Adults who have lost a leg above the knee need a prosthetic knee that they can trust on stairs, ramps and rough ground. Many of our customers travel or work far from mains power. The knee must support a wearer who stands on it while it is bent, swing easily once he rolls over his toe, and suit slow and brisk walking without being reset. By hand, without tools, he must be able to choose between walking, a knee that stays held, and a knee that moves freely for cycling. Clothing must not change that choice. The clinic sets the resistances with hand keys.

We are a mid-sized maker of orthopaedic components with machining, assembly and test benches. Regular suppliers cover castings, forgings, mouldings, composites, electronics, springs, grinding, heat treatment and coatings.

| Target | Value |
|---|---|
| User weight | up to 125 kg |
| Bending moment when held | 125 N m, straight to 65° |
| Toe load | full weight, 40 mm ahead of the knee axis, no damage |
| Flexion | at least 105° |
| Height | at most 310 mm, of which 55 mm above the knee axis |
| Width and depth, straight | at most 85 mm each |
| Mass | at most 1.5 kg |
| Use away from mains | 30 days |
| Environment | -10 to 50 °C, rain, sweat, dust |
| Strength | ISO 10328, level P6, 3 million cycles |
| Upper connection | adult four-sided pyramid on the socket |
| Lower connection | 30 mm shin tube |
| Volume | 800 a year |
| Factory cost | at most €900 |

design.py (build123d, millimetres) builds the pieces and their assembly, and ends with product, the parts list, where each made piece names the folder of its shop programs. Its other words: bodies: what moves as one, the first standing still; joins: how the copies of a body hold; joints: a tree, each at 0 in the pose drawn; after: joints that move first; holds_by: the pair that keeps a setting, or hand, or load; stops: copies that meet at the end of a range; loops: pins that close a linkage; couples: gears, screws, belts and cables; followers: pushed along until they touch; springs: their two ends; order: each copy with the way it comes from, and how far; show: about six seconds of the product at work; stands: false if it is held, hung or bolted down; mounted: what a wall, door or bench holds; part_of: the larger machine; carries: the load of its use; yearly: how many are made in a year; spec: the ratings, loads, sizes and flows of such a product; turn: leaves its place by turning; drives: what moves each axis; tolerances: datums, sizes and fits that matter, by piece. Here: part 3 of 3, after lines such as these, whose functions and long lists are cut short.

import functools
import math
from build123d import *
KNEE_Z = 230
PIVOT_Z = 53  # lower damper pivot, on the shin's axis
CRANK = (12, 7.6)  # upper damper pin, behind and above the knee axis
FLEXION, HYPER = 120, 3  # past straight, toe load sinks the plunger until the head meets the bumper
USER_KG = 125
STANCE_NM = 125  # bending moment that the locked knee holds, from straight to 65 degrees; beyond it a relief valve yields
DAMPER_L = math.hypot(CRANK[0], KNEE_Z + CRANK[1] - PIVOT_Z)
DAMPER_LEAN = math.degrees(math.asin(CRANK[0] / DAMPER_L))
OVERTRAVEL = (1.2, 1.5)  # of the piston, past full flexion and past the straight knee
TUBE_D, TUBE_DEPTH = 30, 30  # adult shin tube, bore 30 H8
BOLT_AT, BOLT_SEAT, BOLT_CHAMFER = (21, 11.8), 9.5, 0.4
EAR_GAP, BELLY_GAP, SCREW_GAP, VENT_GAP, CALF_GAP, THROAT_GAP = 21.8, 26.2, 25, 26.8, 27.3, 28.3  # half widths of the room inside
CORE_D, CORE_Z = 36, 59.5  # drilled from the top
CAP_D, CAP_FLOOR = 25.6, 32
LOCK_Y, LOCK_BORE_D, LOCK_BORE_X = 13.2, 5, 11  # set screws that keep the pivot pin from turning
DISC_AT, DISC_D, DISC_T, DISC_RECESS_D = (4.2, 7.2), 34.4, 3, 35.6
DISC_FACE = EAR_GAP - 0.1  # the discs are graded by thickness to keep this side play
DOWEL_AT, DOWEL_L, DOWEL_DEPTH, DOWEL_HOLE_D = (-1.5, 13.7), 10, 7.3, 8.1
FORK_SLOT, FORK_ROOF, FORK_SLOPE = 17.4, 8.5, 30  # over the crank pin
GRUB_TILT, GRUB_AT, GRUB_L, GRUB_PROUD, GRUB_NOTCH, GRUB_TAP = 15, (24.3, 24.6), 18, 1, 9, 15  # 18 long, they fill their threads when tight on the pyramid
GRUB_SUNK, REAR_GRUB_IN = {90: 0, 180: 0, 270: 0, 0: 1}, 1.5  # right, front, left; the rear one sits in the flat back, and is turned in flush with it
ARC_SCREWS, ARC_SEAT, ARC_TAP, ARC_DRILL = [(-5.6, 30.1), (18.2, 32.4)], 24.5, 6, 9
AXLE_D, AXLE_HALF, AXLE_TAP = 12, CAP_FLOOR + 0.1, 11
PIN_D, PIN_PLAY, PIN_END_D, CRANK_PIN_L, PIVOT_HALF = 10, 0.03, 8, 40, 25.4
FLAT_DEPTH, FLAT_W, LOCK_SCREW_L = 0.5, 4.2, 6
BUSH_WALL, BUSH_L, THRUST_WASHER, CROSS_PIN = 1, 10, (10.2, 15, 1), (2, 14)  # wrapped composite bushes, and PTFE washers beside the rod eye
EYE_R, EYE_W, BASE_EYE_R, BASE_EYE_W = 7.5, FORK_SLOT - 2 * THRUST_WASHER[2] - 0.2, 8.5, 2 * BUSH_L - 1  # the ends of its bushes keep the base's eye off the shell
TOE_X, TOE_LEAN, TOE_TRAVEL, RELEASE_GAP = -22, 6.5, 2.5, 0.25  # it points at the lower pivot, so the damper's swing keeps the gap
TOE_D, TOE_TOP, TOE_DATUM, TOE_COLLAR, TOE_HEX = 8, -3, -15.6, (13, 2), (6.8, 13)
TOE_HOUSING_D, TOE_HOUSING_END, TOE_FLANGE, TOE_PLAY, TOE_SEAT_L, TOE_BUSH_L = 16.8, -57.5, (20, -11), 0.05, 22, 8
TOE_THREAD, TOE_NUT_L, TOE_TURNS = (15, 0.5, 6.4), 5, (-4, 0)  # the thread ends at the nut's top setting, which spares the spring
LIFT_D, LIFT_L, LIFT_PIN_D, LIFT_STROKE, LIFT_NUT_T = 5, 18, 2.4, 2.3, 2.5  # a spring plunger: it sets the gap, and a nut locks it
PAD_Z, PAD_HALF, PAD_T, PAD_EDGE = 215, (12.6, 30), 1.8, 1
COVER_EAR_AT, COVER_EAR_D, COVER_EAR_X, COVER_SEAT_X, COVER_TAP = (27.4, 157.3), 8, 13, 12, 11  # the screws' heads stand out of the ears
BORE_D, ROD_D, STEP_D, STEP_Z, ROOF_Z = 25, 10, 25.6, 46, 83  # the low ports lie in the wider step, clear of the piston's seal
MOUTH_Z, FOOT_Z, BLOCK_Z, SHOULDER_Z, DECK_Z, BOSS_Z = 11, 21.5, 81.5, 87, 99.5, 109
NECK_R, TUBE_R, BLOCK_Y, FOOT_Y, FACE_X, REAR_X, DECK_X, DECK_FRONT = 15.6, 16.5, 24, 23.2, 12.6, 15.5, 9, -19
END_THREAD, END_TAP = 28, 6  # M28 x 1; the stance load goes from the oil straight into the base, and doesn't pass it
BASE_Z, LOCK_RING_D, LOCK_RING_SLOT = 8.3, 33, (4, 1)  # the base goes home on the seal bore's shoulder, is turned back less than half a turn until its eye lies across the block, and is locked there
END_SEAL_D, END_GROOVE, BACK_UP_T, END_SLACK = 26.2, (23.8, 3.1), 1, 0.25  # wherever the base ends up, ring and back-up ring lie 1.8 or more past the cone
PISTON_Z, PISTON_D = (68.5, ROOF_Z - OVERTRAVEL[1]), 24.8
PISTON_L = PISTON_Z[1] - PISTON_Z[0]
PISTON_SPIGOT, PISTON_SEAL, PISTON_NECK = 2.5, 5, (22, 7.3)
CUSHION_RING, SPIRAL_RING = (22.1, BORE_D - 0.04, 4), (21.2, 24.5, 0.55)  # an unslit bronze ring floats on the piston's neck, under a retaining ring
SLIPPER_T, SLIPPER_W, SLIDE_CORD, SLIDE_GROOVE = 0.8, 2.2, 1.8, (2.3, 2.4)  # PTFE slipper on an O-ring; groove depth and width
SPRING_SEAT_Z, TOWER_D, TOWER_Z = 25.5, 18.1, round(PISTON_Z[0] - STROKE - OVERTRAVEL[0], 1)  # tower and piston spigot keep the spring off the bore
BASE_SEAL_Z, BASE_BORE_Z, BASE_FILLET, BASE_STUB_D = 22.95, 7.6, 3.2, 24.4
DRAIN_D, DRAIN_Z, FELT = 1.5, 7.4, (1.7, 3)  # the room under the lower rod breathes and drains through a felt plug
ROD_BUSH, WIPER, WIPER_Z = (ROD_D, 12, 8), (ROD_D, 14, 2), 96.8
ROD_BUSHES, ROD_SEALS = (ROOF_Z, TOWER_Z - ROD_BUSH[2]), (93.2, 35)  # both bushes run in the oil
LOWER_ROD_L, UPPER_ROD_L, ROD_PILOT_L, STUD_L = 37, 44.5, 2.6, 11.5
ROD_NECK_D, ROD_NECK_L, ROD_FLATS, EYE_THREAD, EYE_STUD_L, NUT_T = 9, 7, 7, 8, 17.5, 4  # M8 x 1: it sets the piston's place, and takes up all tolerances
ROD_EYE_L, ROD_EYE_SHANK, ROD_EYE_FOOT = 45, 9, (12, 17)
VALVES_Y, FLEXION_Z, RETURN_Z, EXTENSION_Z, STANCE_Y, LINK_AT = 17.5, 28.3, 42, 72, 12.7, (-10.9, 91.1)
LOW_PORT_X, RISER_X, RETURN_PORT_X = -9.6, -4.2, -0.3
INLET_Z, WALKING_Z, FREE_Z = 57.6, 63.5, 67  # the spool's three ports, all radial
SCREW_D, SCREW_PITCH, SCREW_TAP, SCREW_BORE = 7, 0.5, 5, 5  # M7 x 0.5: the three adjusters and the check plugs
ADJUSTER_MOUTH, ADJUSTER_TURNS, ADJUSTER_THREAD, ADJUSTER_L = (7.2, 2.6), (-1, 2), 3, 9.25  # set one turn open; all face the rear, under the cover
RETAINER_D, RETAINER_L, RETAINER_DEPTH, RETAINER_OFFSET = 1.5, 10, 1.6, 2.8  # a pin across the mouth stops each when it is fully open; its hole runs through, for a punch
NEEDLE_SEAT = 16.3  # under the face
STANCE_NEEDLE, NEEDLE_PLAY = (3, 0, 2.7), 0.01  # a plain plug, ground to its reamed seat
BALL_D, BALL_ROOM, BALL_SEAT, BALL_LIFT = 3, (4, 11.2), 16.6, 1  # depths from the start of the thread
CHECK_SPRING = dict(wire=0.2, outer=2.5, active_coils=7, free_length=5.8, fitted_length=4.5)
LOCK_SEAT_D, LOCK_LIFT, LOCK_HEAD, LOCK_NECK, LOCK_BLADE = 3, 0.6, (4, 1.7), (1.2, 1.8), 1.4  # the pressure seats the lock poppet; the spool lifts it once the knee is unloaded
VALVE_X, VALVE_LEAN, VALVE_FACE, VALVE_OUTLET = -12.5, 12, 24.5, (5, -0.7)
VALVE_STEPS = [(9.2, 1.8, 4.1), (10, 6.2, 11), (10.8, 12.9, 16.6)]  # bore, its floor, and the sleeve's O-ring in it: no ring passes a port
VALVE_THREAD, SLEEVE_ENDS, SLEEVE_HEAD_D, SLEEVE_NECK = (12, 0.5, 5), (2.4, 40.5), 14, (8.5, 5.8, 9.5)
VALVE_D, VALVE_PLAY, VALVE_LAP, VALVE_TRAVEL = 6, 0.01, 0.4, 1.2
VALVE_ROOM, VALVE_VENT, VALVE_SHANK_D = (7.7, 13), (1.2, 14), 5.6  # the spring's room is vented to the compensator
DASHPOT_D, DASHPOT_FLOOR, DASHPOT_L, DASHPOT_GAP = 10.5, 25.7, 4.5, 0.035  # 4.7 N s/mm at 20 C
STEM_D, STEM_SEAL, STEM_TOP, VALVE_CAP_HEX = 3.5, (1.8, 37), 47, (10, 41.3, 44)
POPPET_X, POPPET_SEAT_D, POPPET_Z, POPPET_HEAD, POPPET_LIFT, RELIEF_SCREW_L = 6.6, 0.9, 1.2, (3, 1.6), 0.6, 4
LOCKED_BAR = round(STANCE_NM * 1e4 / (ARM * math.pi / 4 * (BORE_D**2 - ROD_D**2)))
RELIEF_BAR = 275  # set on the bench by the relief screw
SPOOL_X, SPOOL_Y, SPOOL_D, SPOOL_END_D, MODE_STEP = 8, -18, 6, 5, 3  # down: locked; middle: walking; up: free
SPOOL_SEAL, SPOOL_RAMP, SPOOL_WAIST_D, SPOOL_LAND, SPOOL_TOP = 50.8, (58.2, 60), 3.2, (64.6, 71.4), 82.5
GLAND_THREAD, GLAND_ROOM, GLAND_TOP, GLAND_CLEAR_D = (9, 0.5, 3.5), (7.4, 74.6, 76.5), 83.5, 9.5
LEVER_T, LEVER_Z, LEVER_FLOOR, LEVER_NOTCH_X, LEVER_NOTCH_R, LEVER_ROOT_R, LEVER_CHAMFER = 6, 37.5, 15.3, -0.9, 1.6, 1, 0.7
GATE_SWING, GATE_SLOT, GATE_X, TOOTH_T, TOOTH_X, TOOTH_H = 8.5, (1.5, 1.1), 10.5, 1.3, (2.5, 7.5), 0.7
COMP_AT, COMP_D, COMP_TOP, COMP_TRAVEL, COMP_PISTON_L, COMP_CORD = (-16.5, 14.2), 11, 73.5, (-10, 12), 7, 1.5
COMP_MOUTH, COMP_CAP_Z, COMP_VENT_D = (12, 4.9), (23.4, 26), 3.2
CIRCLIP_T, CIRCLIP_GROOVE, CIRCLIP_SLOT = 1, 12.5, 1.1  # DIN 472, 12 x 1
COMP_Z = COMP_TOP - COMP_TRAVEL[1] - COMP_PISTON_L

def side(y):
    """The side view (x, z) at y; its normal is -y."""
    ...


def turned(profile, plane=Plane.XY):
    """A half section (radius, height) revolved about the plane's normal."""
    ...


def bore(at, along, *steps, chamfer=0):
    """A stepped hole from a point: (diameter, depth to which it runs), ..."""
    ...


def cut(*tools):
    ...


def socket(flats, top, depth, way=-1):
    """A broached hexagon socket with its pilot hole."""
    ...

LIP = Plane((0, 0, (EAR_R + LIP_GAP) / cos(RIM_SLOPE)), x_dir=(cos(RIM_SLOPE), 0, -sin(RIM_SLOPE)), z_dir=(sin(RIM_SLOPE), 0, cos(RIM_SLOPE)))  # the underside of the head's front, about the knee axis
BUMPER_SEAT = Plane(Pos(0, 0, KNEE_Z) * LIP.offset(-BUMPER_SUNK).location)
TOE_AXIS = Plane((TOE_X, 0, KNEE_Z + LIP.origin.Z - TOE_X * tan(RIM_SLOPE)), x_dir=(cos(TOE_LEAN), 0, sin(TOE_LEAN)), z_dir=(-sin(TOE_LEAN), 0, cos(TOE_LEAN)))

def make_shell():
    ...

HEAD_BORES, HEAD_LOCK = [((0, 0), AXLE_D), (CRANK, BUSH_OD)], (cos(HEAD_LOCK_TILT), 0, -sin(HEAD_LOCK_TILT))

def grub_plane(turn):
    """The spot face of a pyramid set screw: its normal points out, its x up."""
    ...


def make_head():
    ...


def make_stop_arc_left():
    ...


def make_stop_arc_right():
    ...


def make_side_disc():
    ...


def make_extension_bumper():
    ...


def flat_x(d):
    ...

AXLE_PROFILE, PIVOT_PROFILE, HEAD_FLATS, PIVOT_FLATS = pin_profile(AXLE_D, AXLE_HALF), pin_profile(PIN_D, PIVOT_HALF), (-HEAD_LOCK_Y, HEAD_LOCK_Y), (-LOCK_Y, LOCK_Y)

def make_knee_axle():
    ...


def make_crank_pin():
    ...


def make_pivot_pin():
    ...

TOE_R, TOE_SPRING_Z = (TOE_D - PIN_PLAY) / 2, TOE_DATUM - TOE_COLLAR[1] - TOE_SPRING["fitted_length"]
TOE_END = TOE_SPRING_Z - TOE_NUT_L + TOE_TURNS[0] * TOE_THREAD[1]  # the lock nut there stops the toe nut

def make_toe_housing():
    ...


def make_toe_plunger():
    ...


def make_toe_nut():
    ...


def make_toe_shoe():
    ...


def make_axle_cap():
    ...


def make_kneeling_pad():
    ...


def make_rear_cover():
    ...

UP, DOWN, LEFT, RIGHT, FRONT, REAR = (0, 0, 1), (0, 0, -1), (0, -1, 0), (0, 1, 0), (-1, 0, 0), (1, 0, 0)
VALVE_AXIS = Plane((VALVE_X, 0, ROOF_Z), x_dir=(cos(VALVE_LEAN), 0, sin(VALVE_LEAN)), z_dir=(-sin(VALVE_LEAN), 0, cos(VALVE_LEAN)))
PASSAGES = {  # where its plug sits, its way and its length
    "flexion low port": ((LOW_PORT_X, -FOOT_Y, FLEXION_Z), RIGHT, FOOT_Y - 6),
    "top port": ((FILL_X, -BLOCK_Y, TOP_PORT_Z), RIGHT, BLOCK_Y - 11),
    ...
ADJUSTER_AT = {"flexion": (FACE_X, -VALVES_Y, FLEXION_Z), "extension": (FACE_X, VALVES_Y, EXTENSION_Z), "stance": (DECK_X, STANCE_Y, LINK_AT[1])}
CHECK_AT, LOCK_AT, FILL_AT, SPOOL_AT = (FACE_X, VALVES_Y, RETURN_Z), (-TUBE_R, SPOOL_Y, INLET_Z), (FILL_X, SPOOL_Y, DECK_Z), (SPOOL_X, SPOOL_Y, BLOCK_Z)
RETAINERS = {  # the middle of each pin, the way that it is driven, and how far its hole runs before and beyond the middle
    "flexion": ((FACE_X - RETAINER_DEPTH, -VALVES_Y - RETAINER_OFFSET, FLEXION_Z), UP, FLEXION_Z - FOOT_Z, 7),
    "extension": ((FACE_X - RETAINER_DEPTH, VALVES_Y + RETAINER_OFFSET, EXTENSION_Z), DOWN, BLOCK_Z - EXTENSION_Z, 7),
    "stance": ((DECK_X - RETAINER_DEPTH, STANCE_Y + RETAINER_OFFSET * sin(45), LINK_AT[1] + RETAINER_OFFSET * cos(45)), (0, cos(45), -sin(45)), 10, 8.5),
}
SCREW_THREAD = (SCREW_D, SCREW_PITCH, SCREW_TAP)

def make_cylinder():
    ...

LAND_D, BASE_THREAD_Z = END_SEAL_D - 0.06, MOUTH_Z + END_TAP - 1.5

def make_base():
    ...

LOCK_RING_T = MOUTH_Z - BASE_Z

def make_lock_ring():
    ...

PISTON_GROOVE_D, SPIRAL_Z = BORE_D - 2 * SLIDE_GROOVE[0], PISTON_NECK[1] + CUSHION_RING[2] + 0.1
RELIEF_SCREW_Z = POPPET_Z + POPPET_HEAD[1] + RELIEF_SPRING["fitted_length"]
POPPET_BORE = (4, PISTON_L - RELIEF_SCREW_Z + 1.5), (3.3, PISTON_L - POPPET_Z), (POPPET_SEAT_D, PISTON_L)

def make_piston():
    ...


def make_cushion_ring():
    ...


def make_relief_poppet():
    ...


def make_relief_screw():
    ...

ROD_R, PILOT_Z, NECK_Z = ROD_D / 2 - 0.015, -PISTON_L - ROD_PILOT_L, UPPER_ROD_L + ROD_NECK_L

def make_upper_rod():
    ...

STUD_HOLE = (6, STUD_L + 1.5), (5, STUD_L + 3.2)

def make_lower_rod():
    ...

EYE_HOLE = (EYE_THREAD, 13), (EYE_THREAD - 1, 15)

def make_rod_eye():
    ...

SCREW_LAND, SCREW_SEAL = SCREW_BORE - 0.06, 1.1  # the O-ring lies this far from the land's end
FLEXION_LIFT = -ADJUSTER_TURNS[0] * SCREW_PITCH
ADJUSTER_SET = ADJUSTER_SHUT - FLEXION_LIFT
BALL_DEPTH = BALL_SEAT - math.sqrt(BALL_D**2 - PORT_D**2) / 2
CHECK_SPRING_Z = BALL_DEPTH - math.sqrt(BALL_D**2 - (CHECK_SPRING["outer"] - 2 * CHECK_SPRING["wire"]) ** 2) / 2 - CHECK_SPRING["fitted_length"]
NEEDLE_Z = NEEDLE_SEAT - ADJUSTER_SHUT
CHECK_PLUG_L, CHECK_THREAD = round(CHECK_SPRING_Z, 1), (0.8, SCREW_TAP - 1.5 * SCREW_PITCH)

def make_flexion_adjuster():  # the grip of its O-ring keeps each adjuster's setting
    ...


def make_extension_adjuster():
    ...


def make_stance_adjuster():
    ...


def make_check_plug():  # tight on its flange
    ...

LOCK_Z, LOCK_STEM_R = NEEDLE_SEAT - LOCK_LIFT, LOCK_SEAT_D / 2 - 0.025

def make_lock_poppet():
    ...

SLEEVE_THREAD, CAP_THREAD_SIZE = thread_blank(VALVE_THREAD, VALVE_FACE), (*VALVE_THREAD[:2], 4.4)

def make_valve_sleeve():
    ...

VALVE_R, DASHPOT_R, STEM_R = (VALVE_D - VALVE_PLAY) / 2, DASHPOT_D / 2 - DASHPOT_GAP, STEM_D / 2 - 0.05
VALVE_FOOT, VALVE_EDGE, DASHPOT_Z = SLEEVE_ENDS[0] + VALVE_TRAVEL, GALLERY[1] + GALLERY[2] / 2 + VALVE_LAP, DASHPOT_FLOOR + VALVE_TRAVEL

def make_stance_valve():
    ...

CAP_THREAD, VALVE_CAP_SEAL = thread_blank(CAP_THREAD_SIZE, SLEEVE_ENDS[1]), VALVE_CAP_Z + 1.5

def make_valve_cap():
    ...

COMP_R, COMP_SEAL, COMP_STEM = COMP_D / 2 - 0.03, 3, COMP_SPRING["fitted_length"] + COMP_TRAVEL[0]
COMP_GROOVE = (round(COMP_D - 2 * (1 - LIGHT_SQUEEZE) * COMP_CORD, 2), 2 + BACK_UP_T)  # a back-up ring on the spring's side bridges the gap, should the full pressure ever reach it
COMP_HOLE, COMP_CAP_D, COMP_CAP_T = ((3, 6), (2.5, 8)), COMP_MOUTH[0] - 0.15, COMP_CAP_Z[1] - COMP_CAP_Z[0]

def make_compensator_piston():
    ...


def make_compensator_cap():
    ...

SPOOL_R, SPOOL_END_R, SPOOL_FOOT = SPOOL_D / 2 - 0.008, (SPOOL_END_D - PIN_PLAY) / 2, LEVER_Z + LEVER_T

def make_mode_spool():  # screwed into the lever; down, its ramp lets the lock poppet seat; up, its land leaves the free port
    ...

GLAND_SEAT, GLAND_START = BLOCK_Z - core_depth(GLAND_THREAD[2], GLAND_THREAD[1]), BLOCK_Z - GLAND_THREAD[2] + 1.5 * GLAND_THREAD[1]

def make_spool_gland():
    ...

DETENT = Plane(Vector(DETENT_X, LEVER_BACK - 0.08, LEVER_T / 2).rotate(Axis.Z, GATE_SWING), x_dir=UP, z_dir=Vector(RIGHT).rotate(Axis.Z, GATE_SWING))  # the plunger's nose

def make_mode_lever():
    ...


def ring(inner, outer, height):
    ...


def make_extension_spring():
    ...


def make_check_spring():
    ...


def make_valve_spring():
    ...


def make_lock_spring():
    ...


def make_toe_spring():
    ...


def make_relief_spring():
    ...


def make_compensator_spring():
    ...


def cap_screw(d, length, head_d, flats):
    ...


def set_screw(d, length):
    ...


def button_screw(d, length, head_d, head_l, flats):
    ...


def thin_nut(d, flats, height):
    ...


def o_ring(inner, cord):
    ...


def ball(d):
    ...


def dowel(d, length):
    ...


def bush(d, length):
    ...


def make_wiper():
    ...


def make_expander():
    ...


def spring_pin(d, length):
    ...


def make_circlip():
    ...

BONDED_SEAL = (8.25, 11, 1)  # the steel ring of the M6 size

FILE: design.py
def make_bonded_seal_lip():
    r, web, t = 3.35, BONDED_SEAL[0] / 2 - 0.01, BONDED_SEAL[2]
    return turned([(r, 0.3), (r + 0.2, -0.15), (r + 0.4, -0.15), (web, 0), (web, t), (r + 0.4, t + 0.15), (r + 0.2, t + 0.15), (r, t - 0.3)])


PLUNGER_D, PLUNGER_L, PLUNGER_BALL, PLUNGER_STROKE = 4, 9, 2.5, 0.8


def make_plunger_body():
    r, end = PLUNGER_D / 2, -PLUNGER_L
    with BuildPart() as body:
        add(turned([(0, end), (r - 0.3, end), (r, end + 0.3), (r, -0.3), (r - 0.3, 0), (1.24, 0), (1.24, -0.15), (1.3, -0.15), (1.3, -5.5), (0, -5.5)]))
        with Locations((0, 0, end)):
            Box(2 * PLUNGER_D, 0.6, 1.4, mode=Mode.SUBTRACT)
    return body.part


def make_plunger_ball():
    with BuildPart() as part:
        with Locations((0, 0, PLUNGER_STROKE - PLUNGER_BALL / 2)):
            Sphere(PLUNGER_BALL / 2)
    return part.part


def make_lift_body():
    r, hole = LIFT_D / 2, LIFT_PIN_D / 2 + 0.05
    with BuildPart() as body:
        add(turned([(0, -LIFT_L), (r - 0.5, -LIFT_L), (r, 0.5 - LIFT_L), (r, -0.5), (r - 0.5, 0), (hole, 0), (hole, -0.75), (hole + 0.35, -0.75), (hole + 0.35, -13.35), (0, -13.35)]))
        cut(socket(1.5, -LIFT_L, 1.5, 1))
    return body.part


def make_lift_pin():
    r = LIFT_PIN_D / 2
    return turned([(0, -1.75), (r + 0.35, -1.75), (r + 0.35, -0.75), (r, -0.75), (r, LIFT_STROKE, 1), (0, LIFT_STROKE)])


# ================================================================ places
KNEE = Pos(0, 0, KNEE_Z)
DAMPER = Pos(0, 0, PIVOT_Z) * Rot(0, DAMPER_LEAN, 0)
SIDES = (-1, 1)


def facing(at, way):
    """A place whose z points that way, with its x to the rear where it can."""
    return Plane(at, x_dir=(0, 0, 1) if way[0] else REAR, z_dir=way).location


def outward(s, x, y, z):
    return facing((x, s * y, z), (0, s, 0))


def on_damper(z, x=0, y=0):
    return DAMPER * Pos(x, y, z)


def in_damper(at, way, depth=0):
    return DAMPER * facing(at, way) * Pos(0, 0, depth)


AXLE = KNEE * Plane((0, 0, 0), x_dir=HEAD_LOCK, z_dir=RIGHT).location  # with its flats toward the set screws
TOE, VALVE = TOE_AXIS.location, DAMPER * VALVE_AXIS.location
LIFT = TOE * Pos(0, 0, TOE_AXIS.to_local_coords((VALVE * Pos(0, 0, STEM_TOP)).position).Z + RELEASE_GAP + LIFT_STROKE) * Rot(180, 0, 0)
POPPET = on_damper(PISTON_Z[0] + POPPET_Z, POPPET_X)
SPOOL = on_damper(0, SPOOL_X, SPOOL_Y)
PLUNGER = SPOOL * Pos(0, 0, LEVER_Z) * DETENT.location
PLUNGER_IN = 0.05  # the ball bears on the notch's floor
ADJUSTERS = {name: in_damper(at, FRONT, ADJUSTER_SET) for name, at in ADJUSTER_AT.items()}
CHECKS = [in_damper(ADJUSTER_AT["flexion"], FRONT, ADJUSTER_MOUTH[1]), in_damper(CHECK_AT, FRONT)]  # flexion, extension
LOCK = in_damper(LOCK_AT, REAR)
COMPENSATOR, COMP_CAP = (on_damper(z, *COMP_AT) for z in (COMP_Z, COMP_CAP_Z[0]))
FILL = in_damper(FILL_AT, UP)
GRUBS = [KNEE * grub_plane(turn).offset(GRUB_PROUD - REAR_GRUB_IN * (not turn)).location for turn in GRUB_SUNK]

if __name__ == "__main__":
    disc, cap, pin_bush, check_spring, check_plug, expander = make_side_disc(), make_axle_cap(), bush(PIN_D, BUSH_L), make_check_spring(), make_check_plug(), make_expander()
    m3, m4 = cap_screw(3, 10, 5.5, 2.5), set_screw(4, LOCK_SCREW_L)
    assembly = Compound(children=[
        Location() * make_shell(),  # Shell-1
        Pos(0, 0, PAD_Z) * make_kneeling_pad(),  # Kneeling pad-1
        Location() * make_rear_cover(),  # Rear cover-1
        *[facing((COVER_SEAT_X, s * COVER_EAR_AT[0], COVER_EAR_AT[1]), REAR) * m3 for s in SIDES],  # Cover screw
        *[outward(s, 0, CAP_FLOOR, KNEE_Z) * cap for s in SIDES],  # Axle cap
        *[outward(s, 0, CAP_FLOOR - BUSH_L, KNEE_Z) * bush(AXLE_D, BUSH_L) for s in SIDES],  # Knee bush
        BUMPER_SEAT.location * make_extension_bumper(),  # Extension bumper-1
        TOE * make_toe_housing(),  # Toe housing-1
        TOE * Pos(0, 0, TOE_DATUM + 0.05) * bush(TOE_D, TOE_BUSH_L),  # Toe bush-1
        TOE * make_toe_plunger(),  # Toe plunger-1
        TOE * make_toe_shoe(),  # Toe shoe-1
        TOE * Pos(0, 0, TOE_SPRING_Z) * make_toe_spring(),  # Toe spring-1
        TOE * Pos(0, 0, TOE_SPRING_Z - TOE_NUT_L) * make_toe_nut(),  # Toe nut-1
        LIFT * make_lift_body(),  # Lift plunger-1
        LIFT * make_lift_pin(),  # Lift pin-1
        TOE * Pos(0, 0, TOE_END - LIFT_NUT_T) * thin_nut(LIFT_D, 8, LIFT_NUT_T),  # Lift lock nut-1
        outward(1, 0, 0, PIVOT_Z) * make_pivot_pin(),  # Pivot pin-1
        *[facing((flat_x(PIN_D) + LOCK_SCREW_L, s * LOCK_Y, PIVOT_Z), REAR) * m4 for s in SIDES],  # Pivot set screw with thread lock
        outward(1, BOLT_AT[0], BOLT_SEAT, BOLT_AT[1]) * cap_screw(6, 20, 10, 5),  # Clamp bolt-1
        KNEE * make_head(),  # Head-1
        KNEE * make_stop_arc_left(),  # Stop arc left-1
        KNEE * make_stop_arc_right(),  # Stop arc right-1
        *[KNEE * outward(s, x, ARC_SEAT, z) * m3 for s in SIDES for x, z in ARC_SCREWS],  # Arc screw with thread lock
        *[place * set_screw(8, GRUB_L) for place in GRUBS],  # Pyramid set screw
        *[KNEE * side(y).location * Pos(*DISC_AT) * disc for y in (DISC_T - DISC_FACE, DISC_FACE)],  # Side disc
        *[KNEE * outward(s, DOWEL_AT[0], DISC_FACE - DISC_T - DOWEL_DEPTH, DOWEL_AT[1]) * dowel(PIN_END_D, DOWEL_L) for s in SIDES],  # Disc dowel
        *[KNEE * outward(s, CRANK[0], FORK_SLOT / 2, CRANK[1]) * pin_bush for s in SIDES],  # Crank bush
        *[on_damper(DAMPER_L) * outward(s, 0, EYE_W / 2 + 0.05, 0) * ring(*THRUST_WASHER) for s in SIDES],  # Thrust washer
        in_damper((0, 0, DAMPER_L), RIGHT) * make_crank_pin(),  # Crank pin-1
        in_damper((0, 0, DAMPER_L), REAR) * spring_pin(*CROSS_PIN),  # Cross pin-1
        AXLE * make_knee_axle(),  # Knee axle-1
        *[AXLE * facing((flat_x(AXLE_D) + LOCK_SCREW_L, 0, y), REAR) * m4 for y in HEAD_FLATS],  # Head set screw with thread lock
        *[outward(s, 0, AXLE_HALF, KNEE_Z) * ring(5.3, 15, 1) for s in SIDES],  # Axle washer
        *[outward(s, 0, AXLE_HALF + 1, KNEE_Z) * button_screw(5, 10, 9.5, 2.75, 3) for s in SIDES],  # Axle screw with thread lock
        DAMPER * make_cylinder(),  # Cylinder-1
        DAMPER * make_base(),  # Base-1
        on_damper(BASE_Z) * make_lock_ring(),  # Lock ring-1
        on_damper(BASE_SEAL_Z + BACK_UP_T / 2) * o_ring(23.5, 1.5),  # End O-ring-1
        on_damper(BASE_SEAL_Z - END_GROOVE[1] / 2) * ring(END_GROOVE[0], END_SEAL_D, BACK_UP_T),  # Back-up ring-1
        in_damper((-BASE_EYE_R, 0, DRAIN_Z), REAR) * bore((0, 0, 0), UP, FELT),  # Drain felt-1
        *[on_damper(z) * o_ring(ROD_D + 2 * SLIPPER_T - 0.2, SLIDE_CORD) for z in ROD_SEALS],  # Rod seal O-ring
        *[on_damper(z - SLIPPER_W / 2) * ring(ROD_D, ROD_D + 2 * SLIPPER_T, SLIPPER_W) for z in ROD_SEALS],  # Rod seal slipper
        *[on_damper(z) * ring(*ROD_BUSH) for z in ROD_BUSHES],  # Rod bush
        on_damper(WIPER_Z) * make_wiper(),  # Wiper-1
        *[DAMPER * outward(s, 0, 0, 0) * pin_bush for s in SIDES],  # Eye bush
        on_damper(PISTON_Z[0]) * make_piston(),  # Piston-1
        on_damper(PISTON_Z[0] + PISTON_SEAL) * o_ring(PISTON_GROOVE_D - 0.4, SLIDE_CORD),  # Piston seal O-ring-1
        on_damper(PISTON_Z[0] + PISTON_SEAL - SLIPPER_W / 2) * ring(BORE_D - 2 * SLIPPER_T, BORE_D, SLIPPER_W),  # Piston seal slipper-1
        on_damper(PISTON_Z[0] + PISTON_NECK[1]) * make_cushion_ring(),  # Cushion ring-1
        on_damper(PISTON_Z[0] + SPIRAL_Z) * ring(*SPIRAL_RING),  # Cushion retaining ring-1
        POPPET * make_relief_poppet(),  # Relief poppet-1
        POPPET * Pos(0, 0, POPPET_HEAD[1]) * make_relief_spring(),  # Relief spring-1
        POPPET * Pos(0, 0, RELIEF_SCREW_Z - POPPET_Z) * make_relief_screw(),  # Relief screw-1
        on_damper(PISTON_Z[1]) * make_upper_rod(),  # Upper rod-1
        on_damper(PISTON_Z[0]) * make_lower_rod(),  # Lower rod-1
        on_damper(DAMPER_L) * make_rod_eye(),  # Rod eye-1

        on_damper(DAMPER_L - ROD_EYE_L - NUT_T) * thin_nut(EYE_THREAD, 13, NUT_T),  # Rod lock nut-1
        on_damper(SPRING_SEAT_Z) * make_extension_spring(),  # Extension spring-1
        ADJUSTERS["flexion"] * make_flexion_adjuster(),  # Flexion adjuster-1
        ADJUSTERS["extension"] * make_extension_adjuster(),  # Extension adjuster-1
        ADJUSTERS["stance"] * make_stance_adjuster(),  # Stance adjuster-1
        *[place * Pos(0, 0, ADJUSTER_L - SCREW_SEAL) * o_ring(3.5, 1) for place in ADJUSTERS.values()],  # Adjuster O-ring
        *[DAMPER * Plane(at, x_dir=REAR, z_dir=way).location * spring_pin(RETAINER_D, RETAINER_L) for at, way, _, _ in RETAINERS.values()],  # Retainer pin
        *[place * Pos(0, 0, BALL_DEPTH) * ball(BALL_D) for place in CHECKS],  # Check ball
        *[place * Pos(0, 0, CHECK_SPRING_Z) * check_spring for place in CHECKS],  # Check spring
        *[place * check_plug for place in (CHECKS[1], LOCK)],  # Check plug
        *[place * Pos(0, 0, CHECK_PLUG_L - SCREW_SEAL) * o_ring(3.5, 1) for place in (CHECKS[1], LOCK)],  # Check plug O-ring
        LOCK * Pos(0, 0, LOCK_Z) * make_lock_poppet(),  # Lock poppet-1
        LOCK * Pos(0, 0, CHECK_PLUG_L) * make_lock_spring(),  # Lock spring-1
        VALVE * make_valve_sleeve(),  # Valve sleeve-1
        VALVE * Pos(0, 0, VALVE_STEPS[0][2]) * o_ring(7.5, 1),  # Lower sleeve O-ring-1
        VALVE * Pos(0, 0, VALVE_STEPS[1][2]) * o_ring(8.5, 1),  # Middle sleeve O-ring-1
        *[VALVE * Pos(0, 0, z) * o_ring(9, 1) for z in (VALVE_STEPS[2][2], VALVE_CAP_SEAL)],  # Valve O-ring
        VALVE * make_stance_valve(),  # Stance valve-1
        VALVE * Pos(0, 0, STEM_SEAL[1]) * o_ring(STEM_SEAL[0], 1),  # Stem O-ring-1
        VALVE * Pos(0, 0, VALVE_ROOM[1]) * make_valve_spring(),  # Valve spring-1
        VALVE * make_valve_cap(),  # Valve cap-1
        COMPENSATOR * make_compensator_piston(),  # Compensator piston-1
        COMPENSATOR * Pos(0, 0, COMP_SEAL + BACK_UP_T / 2) * o_ring(8.3, COMP_CORD),  # Compensator O-ring-1
        COMPENSATOR * Pos(0, 0, COMP_SEAL - COMP_GROOVE[1] / 2) * ring(8.4, COMP_D, BACK_UP_T),  # Compensator back-up ring-1
        COMP_CAP * Pos(0, 0, COMP_CAP_T) * make_compensator_spring(),  # Compensator spring-1
        COMP_CAP * make_compensator_cap(),  # Compensator cap-1
        COMP_CAP * Pos(0, 0, -CIRCLIP_T) * make_circlip(),  # Compensator circlip-1
        *[in_damper(at, way) * expander for at, way, _ in PASSAGES.values()],  # Expander plug
        FILL * ring(*BONDED_SEAL),  # Fill seal ring-1
        FILL * make_bonded_seal_lip(),  # Fill seal lip-1
        FILL * Pos(0, 0, BONDED_SEAL[2]) * button_screw(6, 6, 10.5, 3.3, 4),  # Fill screw-1
        SPOOL * make_mode_spool(),  # Mode spool-1
        SPOOL * Pos(0, 0, SPOOL_SEAL) * o_ring(3.5, 1),  # Spool O-ring-1
        SPOOL * Pos(0, 0, sum(GLAND_ROOM[1:]) / 2) * o_ring(4.7, 1.5),  # Gland O-ring-1
        SPOOL * make_spool_gland(),  # Spool gland-1
        SPOOL * Pos(0, 0, LEVER_Z) * make_mode_lever(),  # Mode lever-1
        PLUNGER * make_plunger_body(),  # Detent plunger-1
        PLUNGER * Pos(0, 0, -PLUNGER_IN) * make_plunger_ball(),  # Detent ball-1
    ])


# ================================================================ product
def spot(place, z=0):
    return [round(v, 3) for v in (place * Pos(0, 0, z)).position]


def copies(name, *numbers):
    return [f"{name}-{n}" for n in numbers]


def made(material, finish, **words):
    return dict(material=material, finish=finish, **words)


def bought(name, material, finish, grams, **words):
    return dict(bought=name, material=material, finish=finish, grams=grams, **words)


def seal(size, grams, shore=70):
    return bought(f"O-ring {size}, NBR {shore}", "rubber NBR", "black rubber", grams)


def thread(male, d, pitch, z0, z1, x=0, y=0):
    return {"male": male, "d": d, "pitch": pitch, "from": [x, y, z0], "to": [x, y, z1]}


def tapped(at, way, d, pitch, tap, start=0):
    a, b = ([round(v, 3) for v in Vector(at) + Vector(way) * depth] for depth in (start, start + tap))
    return {"male": False, "d": d, "pitch": pitch, "from": a, "to": b}


def put(names, way=None, travel=30, **words):
    return {"put": names, **({"from": list(way), "travel": travel} if way else {}), **words}


def stretched(names):
    return {"put": names, "in_place": "opened"}


def leaning(way, sign=1):
    """A direction of the damper, in the product's frame."""
    return tuple(round(sign * v, 6) for v in Vector(way).rotate(Axis.Y, DAMPER_LEAN))


ALONG, AGAINST, ACROSS, VALVE_WAY = (leaning(way) for way in (UP, DOWN, REAR, VALVE_AXIS.z_dir))
BOTH = ((1, LEFT), (2, RIGHT))
WAYS = tuple(enumerate(ADJUSTER_AT, 1))
EXPANDER_COPIES = copies("Expander plug", *range(1, len(PASSAGES) + 1))
GRUB_COPIES = copies("Pyramid set screw", 1, 2, 3, 4)
TOE_WAY, TOE_SINK = tuple(round(v, 6) for v in TOE_AXIS.z_dir), tuple(round(-v, 6) for v in TOE_AXIS.z_dir)
ALLOY, STAINLESS, HARD_STAINLESS, BRONZE = "aluminium 7075-T6", "stainless steel 303", "stainless steel 420", "phosphor bronze"
SILVER, BLUE, HARD_COAT = "satin anodised aluminium", "#4f8fc0 plastic", "#55585c hard anodised aluminium"

MADE = {
    "Shell": made(ALLOY, SILVER),
    "Head": made(ALLOY, SILVER),
    "Stop arc left": made(ALLOY, "#4f94c8 anodised aluminium"),
    "Stop arc right": made(ALLOY, "#4f94c8 anodised aluminium"),
    "Side disc": made("acetal (POM)", "#e4dde0 plastic"),
    "Extension bumper": made("TPU", "#1e1f22 plastic"),
    "Knee axle": made(HARD_STAINLESS, "stainless steel"),
    "Crank pin": made(HARD_STAINLESS, "stainless steel"),
    "Pivot pin": made(HARD_STAINLESS, "stainless steel"),
    "Toe housing": made(ALLOY, HARD_COAT, threads=[tapped((0, 0, TOE_HOUSING_END), UP, *TOE_THREAD)]),
    "Toe plunger": made(ALLOY, HARD_COAT),
    "Toe nut": made(BRONZE, "bronze", threads=[thread(True, *TOE_THREAD[:2], 0, TOE_NUT_L)]),
    "Toe shoe": made("acetal (POM)", "#1e1f22 plastic"),
    "Axle cap": made("TPU", BLUE),
    "Kneeling pad": made("TPU", BLUE),
    "Rear cover": made("PC", "#14264f plastic"),  # tinted, and lets the damper show through
    "Cylinder": made(ALLOY, HARD_COAT, threads=[tapped((0, 0, MOUTH_Z), UP, END_THREAD, 1, END_TAP), *(tapped(at, FRONT, *SCREW_THREAD, ADJUSTER_MOUTH[1]) for at in ADJUSTER_AT.values()),
                                                tapped(CHECK_AT, FRONT, *SCREW_THREAD), tapped(LOCK_AT, REAR, *SCREW_THREAD), tapped(SPOOL_AT, DOWN, *GLAND_THREAD),
                                                tapped(VALVE_AXIS.offset(VALVE_FACE).origin, -VALVE_AXIS.z_dir, *VALVE_THREAD)]),
    "Base": made(ALLOY, HARD_COAT, threads=[thread(True, END_THREAD, 1, BASE_Z, BASE_THREAD_Z + 0.6)]),
    "Lock ring": made(ALLOY, SILVER, threads=[thread(False, END_THREAD, 1, 0, LOCK_RING_T)]),
    "Piston": made(ALLOY, "aluminium", threads=[tapped((POPPET_X, 0, PISTON_L), DOWN, 4, 0.7, POPPET_BORE[0][1])]),
    "Cushion ring": made(BRONZE, "bronze"),
    "Relief poppet": made(STAINLESS, "stainless steel"),
    "Relief screw": made(STAINLESS, "stainless steel", threads=[thread(True, 4, 0.7, 0, RELIEF_SCREW_L)]),
    "Upper rod": made("alloy steel 42CrMo4", "chrome", threads=[thread(True, 6, 1, PILOT_Z - 2, -PISTON_L - STUD_L), thread(True, EYE_THREAD, 1, NECK_Z + 1.5, NECK_Z + EYE_STUD_L)]),
    "Lower rod": made("alloy steel 42CrMo4", "chrome", threads=[thread(False, 6, 1, -ROD_PILOT_L - 1, -STUD_HOLE[0][1])]),
    "Rod eye": made(ALLOY, HARD_COAT, threads=[tapped((0, 0, -ROD_EYE_L), UP, EYE_THREAD, 1, EYE_HOLE[0][1])]),
    **{f"{name} spring": made("spring steel", "steel") for name in ("Extension", "Check", "Valve", "Lock", "Relief")},
    **{f"{name} spring": made("spring steel", "zinc steel") for name in ("Compensator", "Toe")},
    "Compensator piston": made(ALLOY, "aluminium"),
    "Compensator cap": made(ALLOY, SILVER),
    **{f"{name.title()} adjuster": made(STAINLESS, "stainless steel", threads=[thread(True, SCREW_D, SCREW_PITCH, 0, ADJUSTER_THREAD)]) for name in ADJUSTER_AT},
    "Valve sleeve": made(BRONZE, "nickel", threads=[thread(True, *VALVE_THREAD[:2], SLEEVE_THREAD[0][1], SLEEVE_THREAD[3][1]), tapped((0, 0, SLEEVE_ENDS[1]), DOWN, *CAP_THREAD_SIZE)]),
    "Valve cap": made(ALLOY, HARD_COAT, threads=[thread(True, *VALVE_THREAD[:2], CAP_THREAD[0][1], CAP_THREAD[3][1])]),
    "Check plug": made(STAINLESS, "stainless steel", threads=[thread(True, SCREW_D, SCREW_PITCH, *CHECK_THREAD)]),
    "Stance valve": made(HARD_STAINLESS, "stainless steel"),
    "Lock poppet": made(HARD_STAINLESS, "stainless steel"),
    "Spool gland": made(BRONZE, "bronze", threads=[thread(True, *GLAND_THREAD[:2], GLAND_START - 0.3, GLAND_TOP)]),
    "Mode spool": made(HARD_STAINLESS, "stainless steel", threads=[thread(True, 3, 0.5, SPOOL_FOOT - 1, SPOOL_FOOT - 5.5)]),
    "Mode lever": made(ALLOY, "#e4dde0 anodised aluminium", threads=[thread(False, 3, 0.5, 0, LEVER_T)]),
}
BALL_PLUNGER, LIFT_PLUNGER, FILL_SEAL = "ball plunger M4 x 9, slot, steel, heavy spring, 12 to 18 N", "spring plunger M5 x 18, pin, socket, steel, heavy spring, 11 to 40 N", "bonded seal M6, 6.7 x 11 x 1, nitrile, 400 bar"
COMPOSITE = "mild steel strip with sintered bronze and PTFE lining"
BOUGHT = {
    **{name: {"bought": size, "finish": "stainless steel"} for name, size in {
        "Cover screw": "ISO4762 M3x10", "Arc screw with thread lock": "ISO4762 M3x10", "Clamp bolt": "ISO4762 M6x20", "Pyramid set screw": "ISO4026 M8x18",
        "Pivot set screw with thread lock": "ISO4026 M4x6", "Head set screw with thread lock": "ISO4026 M4x6", "Axle screw with thread lock": "ISO7380 M5x10", "Fill screw": "ISO7380 M6x6",
        "Rod lock nut": "ISO4035 M8x1", "Lift lock nut": "ISO4035 M5", "Disc dowel": "ISO2338 8x10"}.items()},
    "Axle washer": bought("large or penny washer ISO7093 M5, 15 x 1, stainless", "stainless steel", "stainless steel", 1.21),
    "Knee bush": bought("wrapped composite bush 12 x 14 x 10", COMPOSITE, "tin-plated steel", 3.06),
    **{name: bought("wrapped composite bush 10 x 12 x 10", COMPOSITE, "tin-plated steel", 2.59) for name in ("Eye bush", "Crank bush")},
    "Toe bush": bought("wrapped composite bush 8 x 10 x 8", COMPOSITE, "tin-plated steel", 1.7),
    "Thrust washer": bought("PTFE washer 10.2 x 15 x 1", "PTFE", "white plastic", 0.21),
    "Rod bush": bought("wrapped composite bush 10 x 12 x 8", COMPOSITE, "tin-plated steel", 2.1),
    "Check ball": {"bought": "BALL 3"},
    "End O-ring": seal("23.5 x 1.5", 0.16, 90),
    "Back-up ring": bought("slit PTFE back-up ring 23.8 x 26.2 x 1", "PTFE", "white plastic", 0.2, flexible=True),
    "Drain felt": bought("wool felt cord 1.7, 3 long", "felt", "grey felt", 0.003),
    "Rod seal O-ring": seal("11.4 x 1.8", 0.13),
    "Piston seal O-ring": seal("20 x 1.8", 0.21),
    "Adjuster O-ring": seal("3.5 x 1", 0.01, 90),
    "Lower sleeve O-ring": seal("7.5 x 1", 0.03, 90),
    "Middle sleeve O-ring": seal("8.5 x 1", 0.03, 90),
    "Valve O-ring": seal("9 x 1", 0.03, 90),
    "Stem O-ring": seal("1.8 x 1", 0.01),
    "Check plug O-ring": seal("3.5 x 1", 0.01, 90),
    "Compensator O-ring": seal("8.3 x 1.5", 0.07),
    "Compensator back-up ring": bought("slit PTFE back-up ring 8.4 x 11 x 1", "PTFE", "white plastic", 0.09, flexible=True),
    "Spool O-ring": seal("3.5 x 1", 0.01, 90),
    "Gland O-ring": seal("4.7 x 1.5", 0.04, 90),
    "Fill seal ring": bought(FILL_SEAL, "zinc steel", "zinc steel", 0.32),
    "Fill seal lip": bought(FILL_SEAL, "rubber NBR", "black rubber", 0.023),
    "Rod seal slipper": bought("PTFE slipper ring for a 10 mm rod", "PTFE", "#8a7358 plastic", 0.13, flexible=True),
    "Piston seal slipper": bought("PTFE slipper ring for a 25 mm bore", "PTFE", "#8a7358 plastic", 0.3, flexible=True),
    "Cushion retaining ring": bought("spiral retaining ring for a 22 mm shaft, light duty, groove 21.2 x 0.7, stainless", "stainless spring steel", "stainless steel", 0.5, flexible=True),
    "Wiper": bought("rod wiper 10 x 14 x 2, NBR", "rubber NBR", "black rubber", 0.2),
    "Expander plug": bought("expander sealing plug 3 x 3.4, stainless, 450 bar", "stainless steel", "stainless steel", 0.17),
    "Retainer pin": bought("slotted spring pin ISO 8752 1.5 x 10, stainless", "stainless spring steel", "stainless steel", 0.083, flexible=True),
    "Cross pin": bought("slotted spring pin ISO 8752 2 x 14, stainless", "stainless spring steel", "stainless steel", 0.21, flexible=True),
    "Compensator circlip": bought("bore circlip DIN 472 12 x 1, groove 12.5 x 1.1, stainless", "stainless spring steel", "stainless steel", 0.393, flexible=True),
    "Detent plunger": bought(BALL_PLUNGER, "steel", "blackened steel", 0.67, threads=[thread(True, PLUNGER_D, 0.7, -PLUNGER_L, 0)]),
    "Detent ball": bought(BALL_PLUNGER, "steel", "steel", 0.064),
    "Lift plunger": bought(LIFT_PLUNGER, "steel", "blackened steel", 1.72, threads=[thread(True, LIFT_D, 0.8, -LIFT_L, 0)]),
    "Lift pin": bought(LIFT_PLUNGER, "hardened steel", "steel", 0.174),
}
LOWER_CHAMBER, UPPER_CHAMBER = spot(on_damper(FLEXION_Z, LOW_PORT_X, -10)), spot(on_damper(ROOF_Z - OVERTRAVEL[1] / 2, -9, -5))

product = {
    "name": "Single-axis hydraulic prosthetic knee",
    "yearly": 800,
    "part_of": "above-knee prosthesis",
    "stands": False,
    "mounted": ["Shell-1"],
    "pieces": {**{name: {"folder": name.lower().replace(" ", "_"), **piece} for name, piece in MADE.items()}, **BOUGHT},
    "bodies": {
        "shin": ["Shell-1"],
        "head": ["Head-1", "Stop arc left-1", "Stop arc right-1", "Knee axle-1", *GRUB_COPIES, *copies("Arc screw with thread lock", 1, 2, 3, 4),
                 *(copy for name in ("Side disc", "Disc dowel", "Crank bush", "Head set screw with thread lock", "Axle washer", "Axle screw with thread lock") for copy in copies(name, 1, 2))],
        "cylinder": ["Cylinder-1", "Base-1", "Lock ring-1", "End O-ring-1", "Back-up ring-1", "Drain felt-1", "Wiper-1", "Extension spring-1", "Lock spring-1", "Spool gland-1", "Gland O-ring-1",
                     "Valve sleeve-1", "Lower sleeve O-ring-1", "Middle sleeve O-ring-1", "Valve cap-1", "Valve spring-1",
                     "Compensator cap-1", "Compensator circlip-1", "Compensator spring-1", "Fill screw-1", "Fill seal ring-1", "Fill seal lip-1", *EXPANDER_COPIES, *copies("Retainer pin", 1, 2, 3),
                     *(copy for name in ("Rod bush", "Rod seal O-ring", "Rod seal slipper", "Eye bush", "Check spring", "Check plug", "Check plug O-ring", "Valve O-ring") for copy in copies(name, 1, 2))],
        "rod": ["Upper rod-1", "Lower rod-1", "Piston-1", "Piston seal O-ring-1", "Piston seal slipper-1", "Cushion ring-1", "Cushion retaining ring-1", "Relief spring-1", "Relief screw-1",
                "Rod eye-1", "Rod lock nut-1", "Crank pin-1", "Cross pin-1", *copies("Thrust washer", 1, 2)],
        "toe nut": ["Toe nut-1"],
        "toe": ["Toe plunger-1", "Toe shoe-1", "Lift plunger-1", "Lift lock nut-1"],
        "lift pin": ["Lift pin-1"],
        "relief valve": ["Relief poppet-1"],
        "selector": ["Mode spool-1", "Mode lever-1", "Detent plunger-1", "Spool O-ring-1"],
        "detent ball": ["Detent ball-1"],
        "lock valve": ["Lock poppet-1"],
        "stance valve": ["Stance valve-1", "Stem O-ring-1"],
        "compensator": ["Compensator piston-1", "Compensator O-ring-1", "Compensator back-up ring-1"],
        **{f"{way} adjuster": [f"{way.title()} adjuster-1", f"Adjuster O-ring-{n}"] for n, way in WAYS},
        **{f"{way} ball": [f"Check ball-{n}"] for n, way in WAYS[:2]},
    },
    "joins": [
        *([copy, "Shell-1", "snap"] for copy in ("Kneeling pad-1", *copies("Axle cap", 1, 2))),
        *([copy, "Shell-1", "press"] for copy in ("Extension bumper-1", *copies("Knee bush", 1, 2))),
        *([copy, "Head-1", "glue"] for copy in copies("Disc dowel", 1, 2)),  # with retaining compound: they only keep the discs from turning
        *([copy, "Base-1", "press"] for copy in ("Rod bush-2", "Drain felt-1", *copies("Eye bush", 1, 2))),
        *([copy, "Head-1", "press"] for copy in copies("Crank bush", 1, 2)),
        *(["Cross pin-1", copy, "press"] for copy in ("Rod eye-1", "Crank pin-1")),
        ["Toe housing-1", "Shell-1", "glue"],  # with retaining compound: its flange takes the load
        ["Toe bush-1", "Toe housing-1", "press"], ["Toe shoe-1", "Toe plunger-1", "press"],
        *([copy, "Cylinder-1", "press"] for copy in ("Rod bush-1", *copies("Retainer pin", 1, 2, 3))),
        *([copy, "Cylinder-1", "press"] for copy in EXPANDER_COPIES),  # each slips in, and its driven ball spreads its teeth into the wall to hold and seal
    ],
    "joints": [
        {"name": "knee", "type": "hinge", "on": "shin", "moves": "head", "at": spot(KNEE), "axis": RIGHT, "range": [-HYPER, FLEXION], "holds_by": "load"},
        {"name": "damper pivot", "type": "hinge", "on": "shin", "moves": "cylinder", "at": spot(DAMPER), "axis": RIGHT},
        {"name": "stroke", "type": "slide", "on": "cylinder", "moves": "rod", "at": spot(on_damper(PISTON_Z[1])), "axis": ALONG},
        {"name": "toe", "type": "turn-slide", "on": "shin", "moves": "toe", "at": spot(TOE, TOE_DATUM), "axis": TOE_WAY, "range": {"slide": [-TOE_TRAVEL, 0], "turn": [360 * turns for turns in TOE_TURNS]},
         "after": {"knee": FLEXION}},
        {"name": "threshold", "type": "screw", "on": "shin", "moves": "toe nut", "at": spot(TOE, TOE_SPRING_Z), "axis": TOE_WAY, "pitch": TOE_THREAD[1], "range": [360 * turns for turns in TOE_TURNS],
         "holds_by": ["Toe nut-1", "Toe housing-1"]},
        {"name": "lift pin", "type": "slide", "on": "toe", "moves": "lift pin", "at": spot(LIFT), "axis": TOE_WAY, "range": [0, LIFT_STROKE]},
        {"name": "mode", "type": "turn-slide", "on": "cylinder", "moves": "selector", "at": spot(SPOOL, INLET_Z), "axis": ALONG, "range": {"slide": [-MODE_STEP, MODE_STEP], "turn": [-GATE_SWING, 0]},
         "after": {"mode.turn": -GATE_SWING}, "holds_by": ["Mode lever-1", "Cylinder-1"]},
        {"name": "detent", "type": "slide", "on": "selector", "moves": "detent ball", "at": spot(PLUNGER), "axis": leaning(DETENT.z_dir, -1), "range": [0, PLUNGER_STROKE - PLUNGER_IN]},
        {"name": "lock valve", "type": "slide", "on": "cylinder", "moves": "lock valve", "at": spot(LOCK, LOCK_Z), "axis": ACROSS, "range": [0, LOCK_LIFT]},
        {"name": "stance valve", "type": "slide", "on": "cylinder", "moves": "stance valve", "at": spot(VALVE, VALVE_EDGE), "axis": leaning(VALVE_AXIS.z_dir, -1), "range": [0, VALVE_TRAVEL], "holds_by": "load"},
        {"name": "relief valve", "type": "slide", "on": "rod", "moves": "relief valve", "at": spot(POPPET), "axis": ALONG, "range": [0, POPPET_LIFT], "holds_by": "load"},
        {"name": "compensator", "type": "slide", "on": "cylinder", "moves": "compensator", "at": spot(COMPENSATOR), "axis": ALONG, "range": list(COMP_TRAVEL), "holds_by": "load"},
        *({"name": f"{way} adjuster", "type": "screw", "on": "cylinder", "moves": f"{way} adjuster", "at": spot(ADJUSTERS[way]), "axis": ACROSS, "pitch": SCREW_PITCH,
           "range": [360 * turns for turns in ADJUSTER_TURNS], "holds_by": [f"Adjuster O-ring-{n}", "Cylinder-1"]} for n, way in WAYS),
        *({"name": f"{way} ball", "type": "slide", "on": "cylinder", "moves": f"{way} ball", "at": spot(CHECKS[n - 1], BALL_DEPTH), "axis": ACROSS, "range": [0, lift], "holds_by": "load"}
          for (n, way), lift in zip(WAYS, (FLEXION_LIFT, BALL_LIFT))),
    ],
    "drives": [],  # the knee is passive: the wearer's thigh swings it, and the damper only resists
    "loops": [{"between": ["rod", "head"], "at": spot(on_damper(DAMPER_L)), "axis": RIGHT}],
    "couples": [{"follows": "threshold", "drive": "toe.turn", "ratio": 1, "between": ["Toe nut-1", "Toe plunger-1"]}],  # the plunger's hexagon slides in the nut
    "stops": [
        {"joint": "knee", "at": -HYPER, "between": ["Head-1", "Extension bumper-1"]},
        {"joint": "knee", "at": FLEXION, "between": ["Head-1", "Shell-1"]},
        *({"joint": "mode.slide", "at": s * MODE_STEP, "between": ["Mode lever-1", "Cylinder-1"]} for s in SIDES),
    ],
    "followers": [
        {"joint": "toe.slide", "between": ["Toe shoe-1", "Head-1"], "toward": 1},
        {"joint": "lift pin", "between": ["Lift pin-1", "Stance valve-1"], "toward": -1},
        {"joint": "detent", "between": ["Detent ball-1", "Cylinder-1"], "toward": -1},
        {"joint": "lock valve", "between": ["Lock poppet-1", "Mode spool-1"], "toward": 1},
    ],
    "springs": [
        {"copy": "Extension spring-1", "from": ["cylinder", spot(DAMPER, SPRING_SEAT_Z)], "to": ["rod", spot(DAMPER, PISTON_Z[0] + PISTON_SPIGOT)]},
        {"copy": "Toe spring-1", "from": ["toe nut", spot(TOE, TOE_SPRING_Z)], "to": ["toe", spot(TOE, TOE_DATUM - TOE_COLLAR[1])]},
        {"copy": "Valve spring-1", "from": ["cylinder", spot(VALVE, VALVE_ROOM[1])], "to": ["stance valve", spot(VALVE, DASHPOT_Z)]},
        {"copy": "Lock spring-1", "from": ["cylinder", spot(LOCK, CHECK_PLUG_L)], "to": ["lock valve", spot(LOCK, LOCK_Z - LOCK_HEAD[1])]},
        {"copy": "Relief spring-1", "from": ["relief valve", spot(POPPET, POPPET_HEAD[1])], "to": ["rod", spot(POPPET, RELIEF_SCREW_Z - POPPET_Z)]},
        {"copy": "Compensator spring-1", "from": ["cylinder", spot(COMP_CAP, COMP_CAP_T)], "to": ["compensator", spot(COMPENSATOR)]},
        *({"copy": f"Check spring-{n}", "from": [body, spot(CHECKS[n - 1], CHECK_SPRING_Z)], "to": [f"{way} ball", spot(CHECKS[n - 1], CHECK_SPRING_Z + CHECK_SPRING["fitted_length"])]}
          for (n, way), body in zip(WAYS, ("flexion adjuster", "cylinder"))),
    ],
    "carries": [{"on": ["Head-1"], "newtons": round(USER_KG * 9.81)}],
    "order": [  # the 19 cm3 of 20 cSt silicone oil, filled under vacuum and bled before the fill screw goes in, is no piece
        {"group": "piston rod", "steps": [
            put(["Piston-1"]), *(put([f"Relief {name}-1"], ALONG) for name in ("poppet", "spring", "screw")),
            stretched(["Piston seal O-ring-1"]), stretched(["Piston seal slipper-1"]), put(["Cushion ring-1"], ALONG), stretched(["Cushion retaining ring-1"]), put(["Upper rod-1"], ALONG), put(["Lower rod-1"], AGAINST)]},
        {"group": "base", "steps": [
            put(["Base-1"]), *(put(copies("Eye bush", n), way) for n, way in BOTH), put(["Drain felt-1"], leaning(FRONT)), put(["Lock ring-1"], AGAINST),
            stretched(["Back-up ring-1", "Rod seal O-ring-2"]), stretched(["End O-ring-1", "Rod seal slipper-2"]), put(["Rod bush-2"], ALONG)]},
        *({"group": f"{way} adjuster", "steps": [put([f"{way.title()} adjuster-1"]), stretched([f"Adjuster O-ring-{n}"])]} for n, way in WAYS),
        *({"group": f"check plug {n}", "steps": [put(copies("Check plug", n)), stretched(copies("Check plug O-ring", n))]} for n in (1, 2)),
        {"group": "valve cap", "steps": [put(["Valve cap-1"]), stretched(["Valve O-ring-2"])]},

        {"group": "cartridge", "steps": [
            put(["Valve sleeve-1"]), stretched(["Lower sleeve O-ring-1", "Middle sleeve O-ring-1", "Valve O-ring-1"]), put(["Valve spring-1"], VALVE_WAY, 40), put(["Stance valve-1"], VALVE_WAY, 45),
            stretched(["Stem O-ring-1"]), put(["@valve cap"], VALVE_WAY)]},
        {"group": "compensator", "steps": [put(["Compensator piston-1"]), stretched(["Compensator back-up ring-1"]), stretched(["Compensator O-ring-1"])]},
        {"group": "spool", "steps": [put(["Mode spool-1"]), stretched(["Spool O-ring-1"])]},
        {"group": "damper", "steps": [
            put(["Cylinder-1"]),
            *(put([copy for copy, passage in zip(EXPANDER_COPIES, PASSAGES.values()) if passage[1] == way], leaning(way, -1), 20) for way in (RIGHT, LEFT, REAR, FRONT, UP, DOWN)),
            put(["Rod bush-1"], AGAINST, 90), stretched(["Rod seal O-ring-1", "Wiper-1"]), stretched(["Rod seal slipper-1"]),
            put(["Mode lever-1"], LEFT), put(["@spool"], ALONG, 80), *(put([item], ALONG) for item in ("Gland O-ring-1", "Spool gland-1")), put(["Detent plunger-1", "Detent ball-1"], leaning(DETENT.z_dir, -1)),
            *(put([item], leaning(FRONT)) for item in ("Lock poppet-1", "Lock spring-1", "@check plug 2")), put(["@cartridge"], VALVE_WAY, 40),
            *(put(copies(name, 1, 2), ACROSS) for name in ("Check ball", "Check spring")),
            put(["@check plug 1", *(f"@{way} adjuster" for _, way in WAYS)], ACROSS),
            *(put([f"Retainer pin-{n}"], leaning(RETAINERS[way][1], -1), 20) for n, way in WAYS),
            *(put([item], AGAINST, 60) for item in ("@compensator", "Compensator spring-1", "Compensator cap-1", "Compensator circlip-1")),
            put(["@piston rod"], AGAINST, 150), put(["Extension spring-1"], AGAINST, 70), put(["@base"], AGAINST, 45), put(["Rod lock nut-1"], ALONG), put(["Rod eye-1"], ALONG),
            put(["Fill seal ring-1", "Fill seal lip-1"], ALONG), put(["Fill screw-1"], ALONG)]},
        {"group": "head", "steps": [
            put(["Head-1"]), *(put(copies("Crank bush", n), way) for n, way in BOTH), put(["@damper"], DOWN, 50), put(copies("Thrust washer", 1, 2), REAR), put(["Crank pin-1"], LEFT, 50), put(["Cross pin-1"], ACROSS),
            *(put(copies(name, n), way) for name in ("Disc dowel", "Side disc") for n, way in BOTH)]},
        {"group": "toe unit", "steps": [
            put(["Toe housing-1"]), put(["Toe bush-1"], TOE_WAY), *(put([item], TOE_SINK, 70) for item in ("Toe plunger-1", "Toe spring-1", "Toe nut-1")),
            put(["Lift plunger-1", "Lift pin-1"], TOE_SINK), put(["Lift lock nut-1"], TOE_SINK), put(["Toe shoe-1"], TOE_WAY)]},
        put(["Shell-1"]),
        *(put(copies("Knee bush", n), way) for n, way in BOTH),
        put(["@toe unit"], TOE_WAY, 80), put(["Extension bumper-1"], tuple(LIP.z_dir), 15),
        put(["@head"], turn={"at": [10, 0, CORE_Z], "axis": RIGHT, "angle": 6}, path=[[2, 0, 20], [90, 0, 0]]),
        put(["Knee axle-1"], LEFT, 80), put(copies("Head set screw with thread lock", 1, 2), HEAD_LOCK),
        *(put(copies(name, n), way) for name in ("Axle washer", "Axle screw with thread lock") for n, way in BOTH),
        put(["Pivot pin-1"], LEFT, 60), put(copies("Pivot set screw with thread lock", 1, 2), REAR),
        put(["Stop arc left-1"], LEFT), put(["Stop arc right-1"], RIGHT),
        *(put(copies("Arc screw with thread lock", 2 * n - 1, 2 * n), way) for n, way in BOTH),
        put(["Rear cover-1"], REAR, 50), put(copies("Cover screw", 1, 2), REAR),
        put(["Kneeling pad-1"], FRONT), *(put(copies("Axle cap", n), way) for n, way in BOTH),
        *(put([copy], tuple(grub_plane(turn).z_dir)) for copy, turn in zip(GRUB_COPIES, GRUB_SUNK)),
        put(["Clamp bolt-1"], RIGHT),
    ],
    "show": [
        {"move": {"knee": -HYPER, "stance valve": VALVE_TRAVEL}, "seconds": 0.4}, {"move": {"knee": 62}, "seconds": 0.7}, {"move": {"knee": 0, "stance valve": 0}, "seconds": 0.7},  # a stride
        *({"move": move, "seconds": 0.2} for move in ({"mode.turn": -GATE_SWING}, {"mode.slide": MODE_STEP}, {"mode.turn": 0})),
        {"move": {"knee": FLEXION}, "seconds": 1.6}, {"move": {"knee": 0}, "seconds": 1.6},  # sitting down and standing up in the free mode
        *({"move": move, "seconds": 0.2} for move in ({"mode.turn": -GATE_SWING}, {"mode.slide": 0}, {"mode.turn": 0})),
    ],
    "tolerances": {
        "Shell": {"general": "ISO 2768-mK", "features": [{"at": [-TUBE_D / 2, 0, TUBE_DEPTH / 2], "size": "H8", "ra": 1.6},
                                                         *({"at": [0, s * (EAR_GAP + CAP_FLOOR) / 2, KNEE_Z], "size": "H7", "position": 0.05, "ra": 0.8} for s in SIDES)]},
        "Cylinder": {"general": "ISO 2768-fH", "features": [{"at": [0, 0, INLET_Z], "size": "H8", "ra": 0.4}, {"at": [SPOOL_X, SPOOL_Y, SPOOL_LAND[1]], "size": "H6", "ra": 0.4},
                                                            {"at": [DECK_X - NEEDLE_SEAT - 1, *ADJUSTER_AT["stance"][1:]], "size": "H7", "ra": 0.8}]},
        "Stance adjuster": {"general": "ISO 2768-fH", "features": [{"at": [-STANCE_NEEDLE[0] / 2, 0, NEEDLE_Z + 1], "size": "h6", "ra": 0.4}]},
        "Valve sleeve": {"general": "ISO 2768-fH", "features": [{"at": [VALVE_D / 2, 0, VALVE_ROOM[1] - 1], "size": "H5", "ra": 0.2}, {"at": [DASHPOT_D / 2, 0, DASHPOT_Z + 1], "size": "JS5", "ra": 0.4}]},
        "Stance valve": {"general": "ISO 2768-fH", "features": [{"at": [VALVE_R, 0, VALVE_ROOM[1]], "size": "js5", "ra": 0.2}, {"at": [DASHPOT_R, 0, DASHPOT_Z + 1], "size": "js5", "ra": 0.4}]},
    },
    "spec": {
        "size": [None, None, 276], "grams": 1141, "celsius": [-10, 50],
        "loads": [{"joint": "knee", "newton_metres": STANCE_NM}, {"in": "Cylinder-1", "bar": RELIEF_BAR}],
        "flows": [  # flexion in swing and in the free mode; extension from 60 degrees; relief of the locked knee
            *({"of": "hydraulic oil", "bar": LOCKED_BAR, "in": LOWER_CHAMBER, "out": UPPER_CHAMBER,
               "open": {"mode.slide": mode, "stance valve": valve, "flexion ball": FLEXION_LIFT}, "shut": {"mode.slide": -MODE_STEP, "stance valve": valve, "flexion ball": FLEXION_LIFT}}
              for mode, valve in ((0, VALVE_TRAVEL), (MODE_STEP, 0))),
            {"of": "hydraulic oil", "bar": LOCKED_BAR, "in": UPPER_CHAMBER, "out": LOWER_CHAMBER, "open": {"knee": 60, "extension ball": BALL_LIFT}, "shut": {"knee": 60, "extension ball": 0}},
            {"of": "hydraulic oil", "bar": RELIEF_BAR, "in": LOWER_CHAMBER, "out": UPPER_CHAMBER, "open": {"mode.slide": -MODE_STEP, "relief valve": POPPET_LIFT}, "shut": {"mode.slide": -MODE_STEP, "relief valve": 0}},
        ],
    },
}
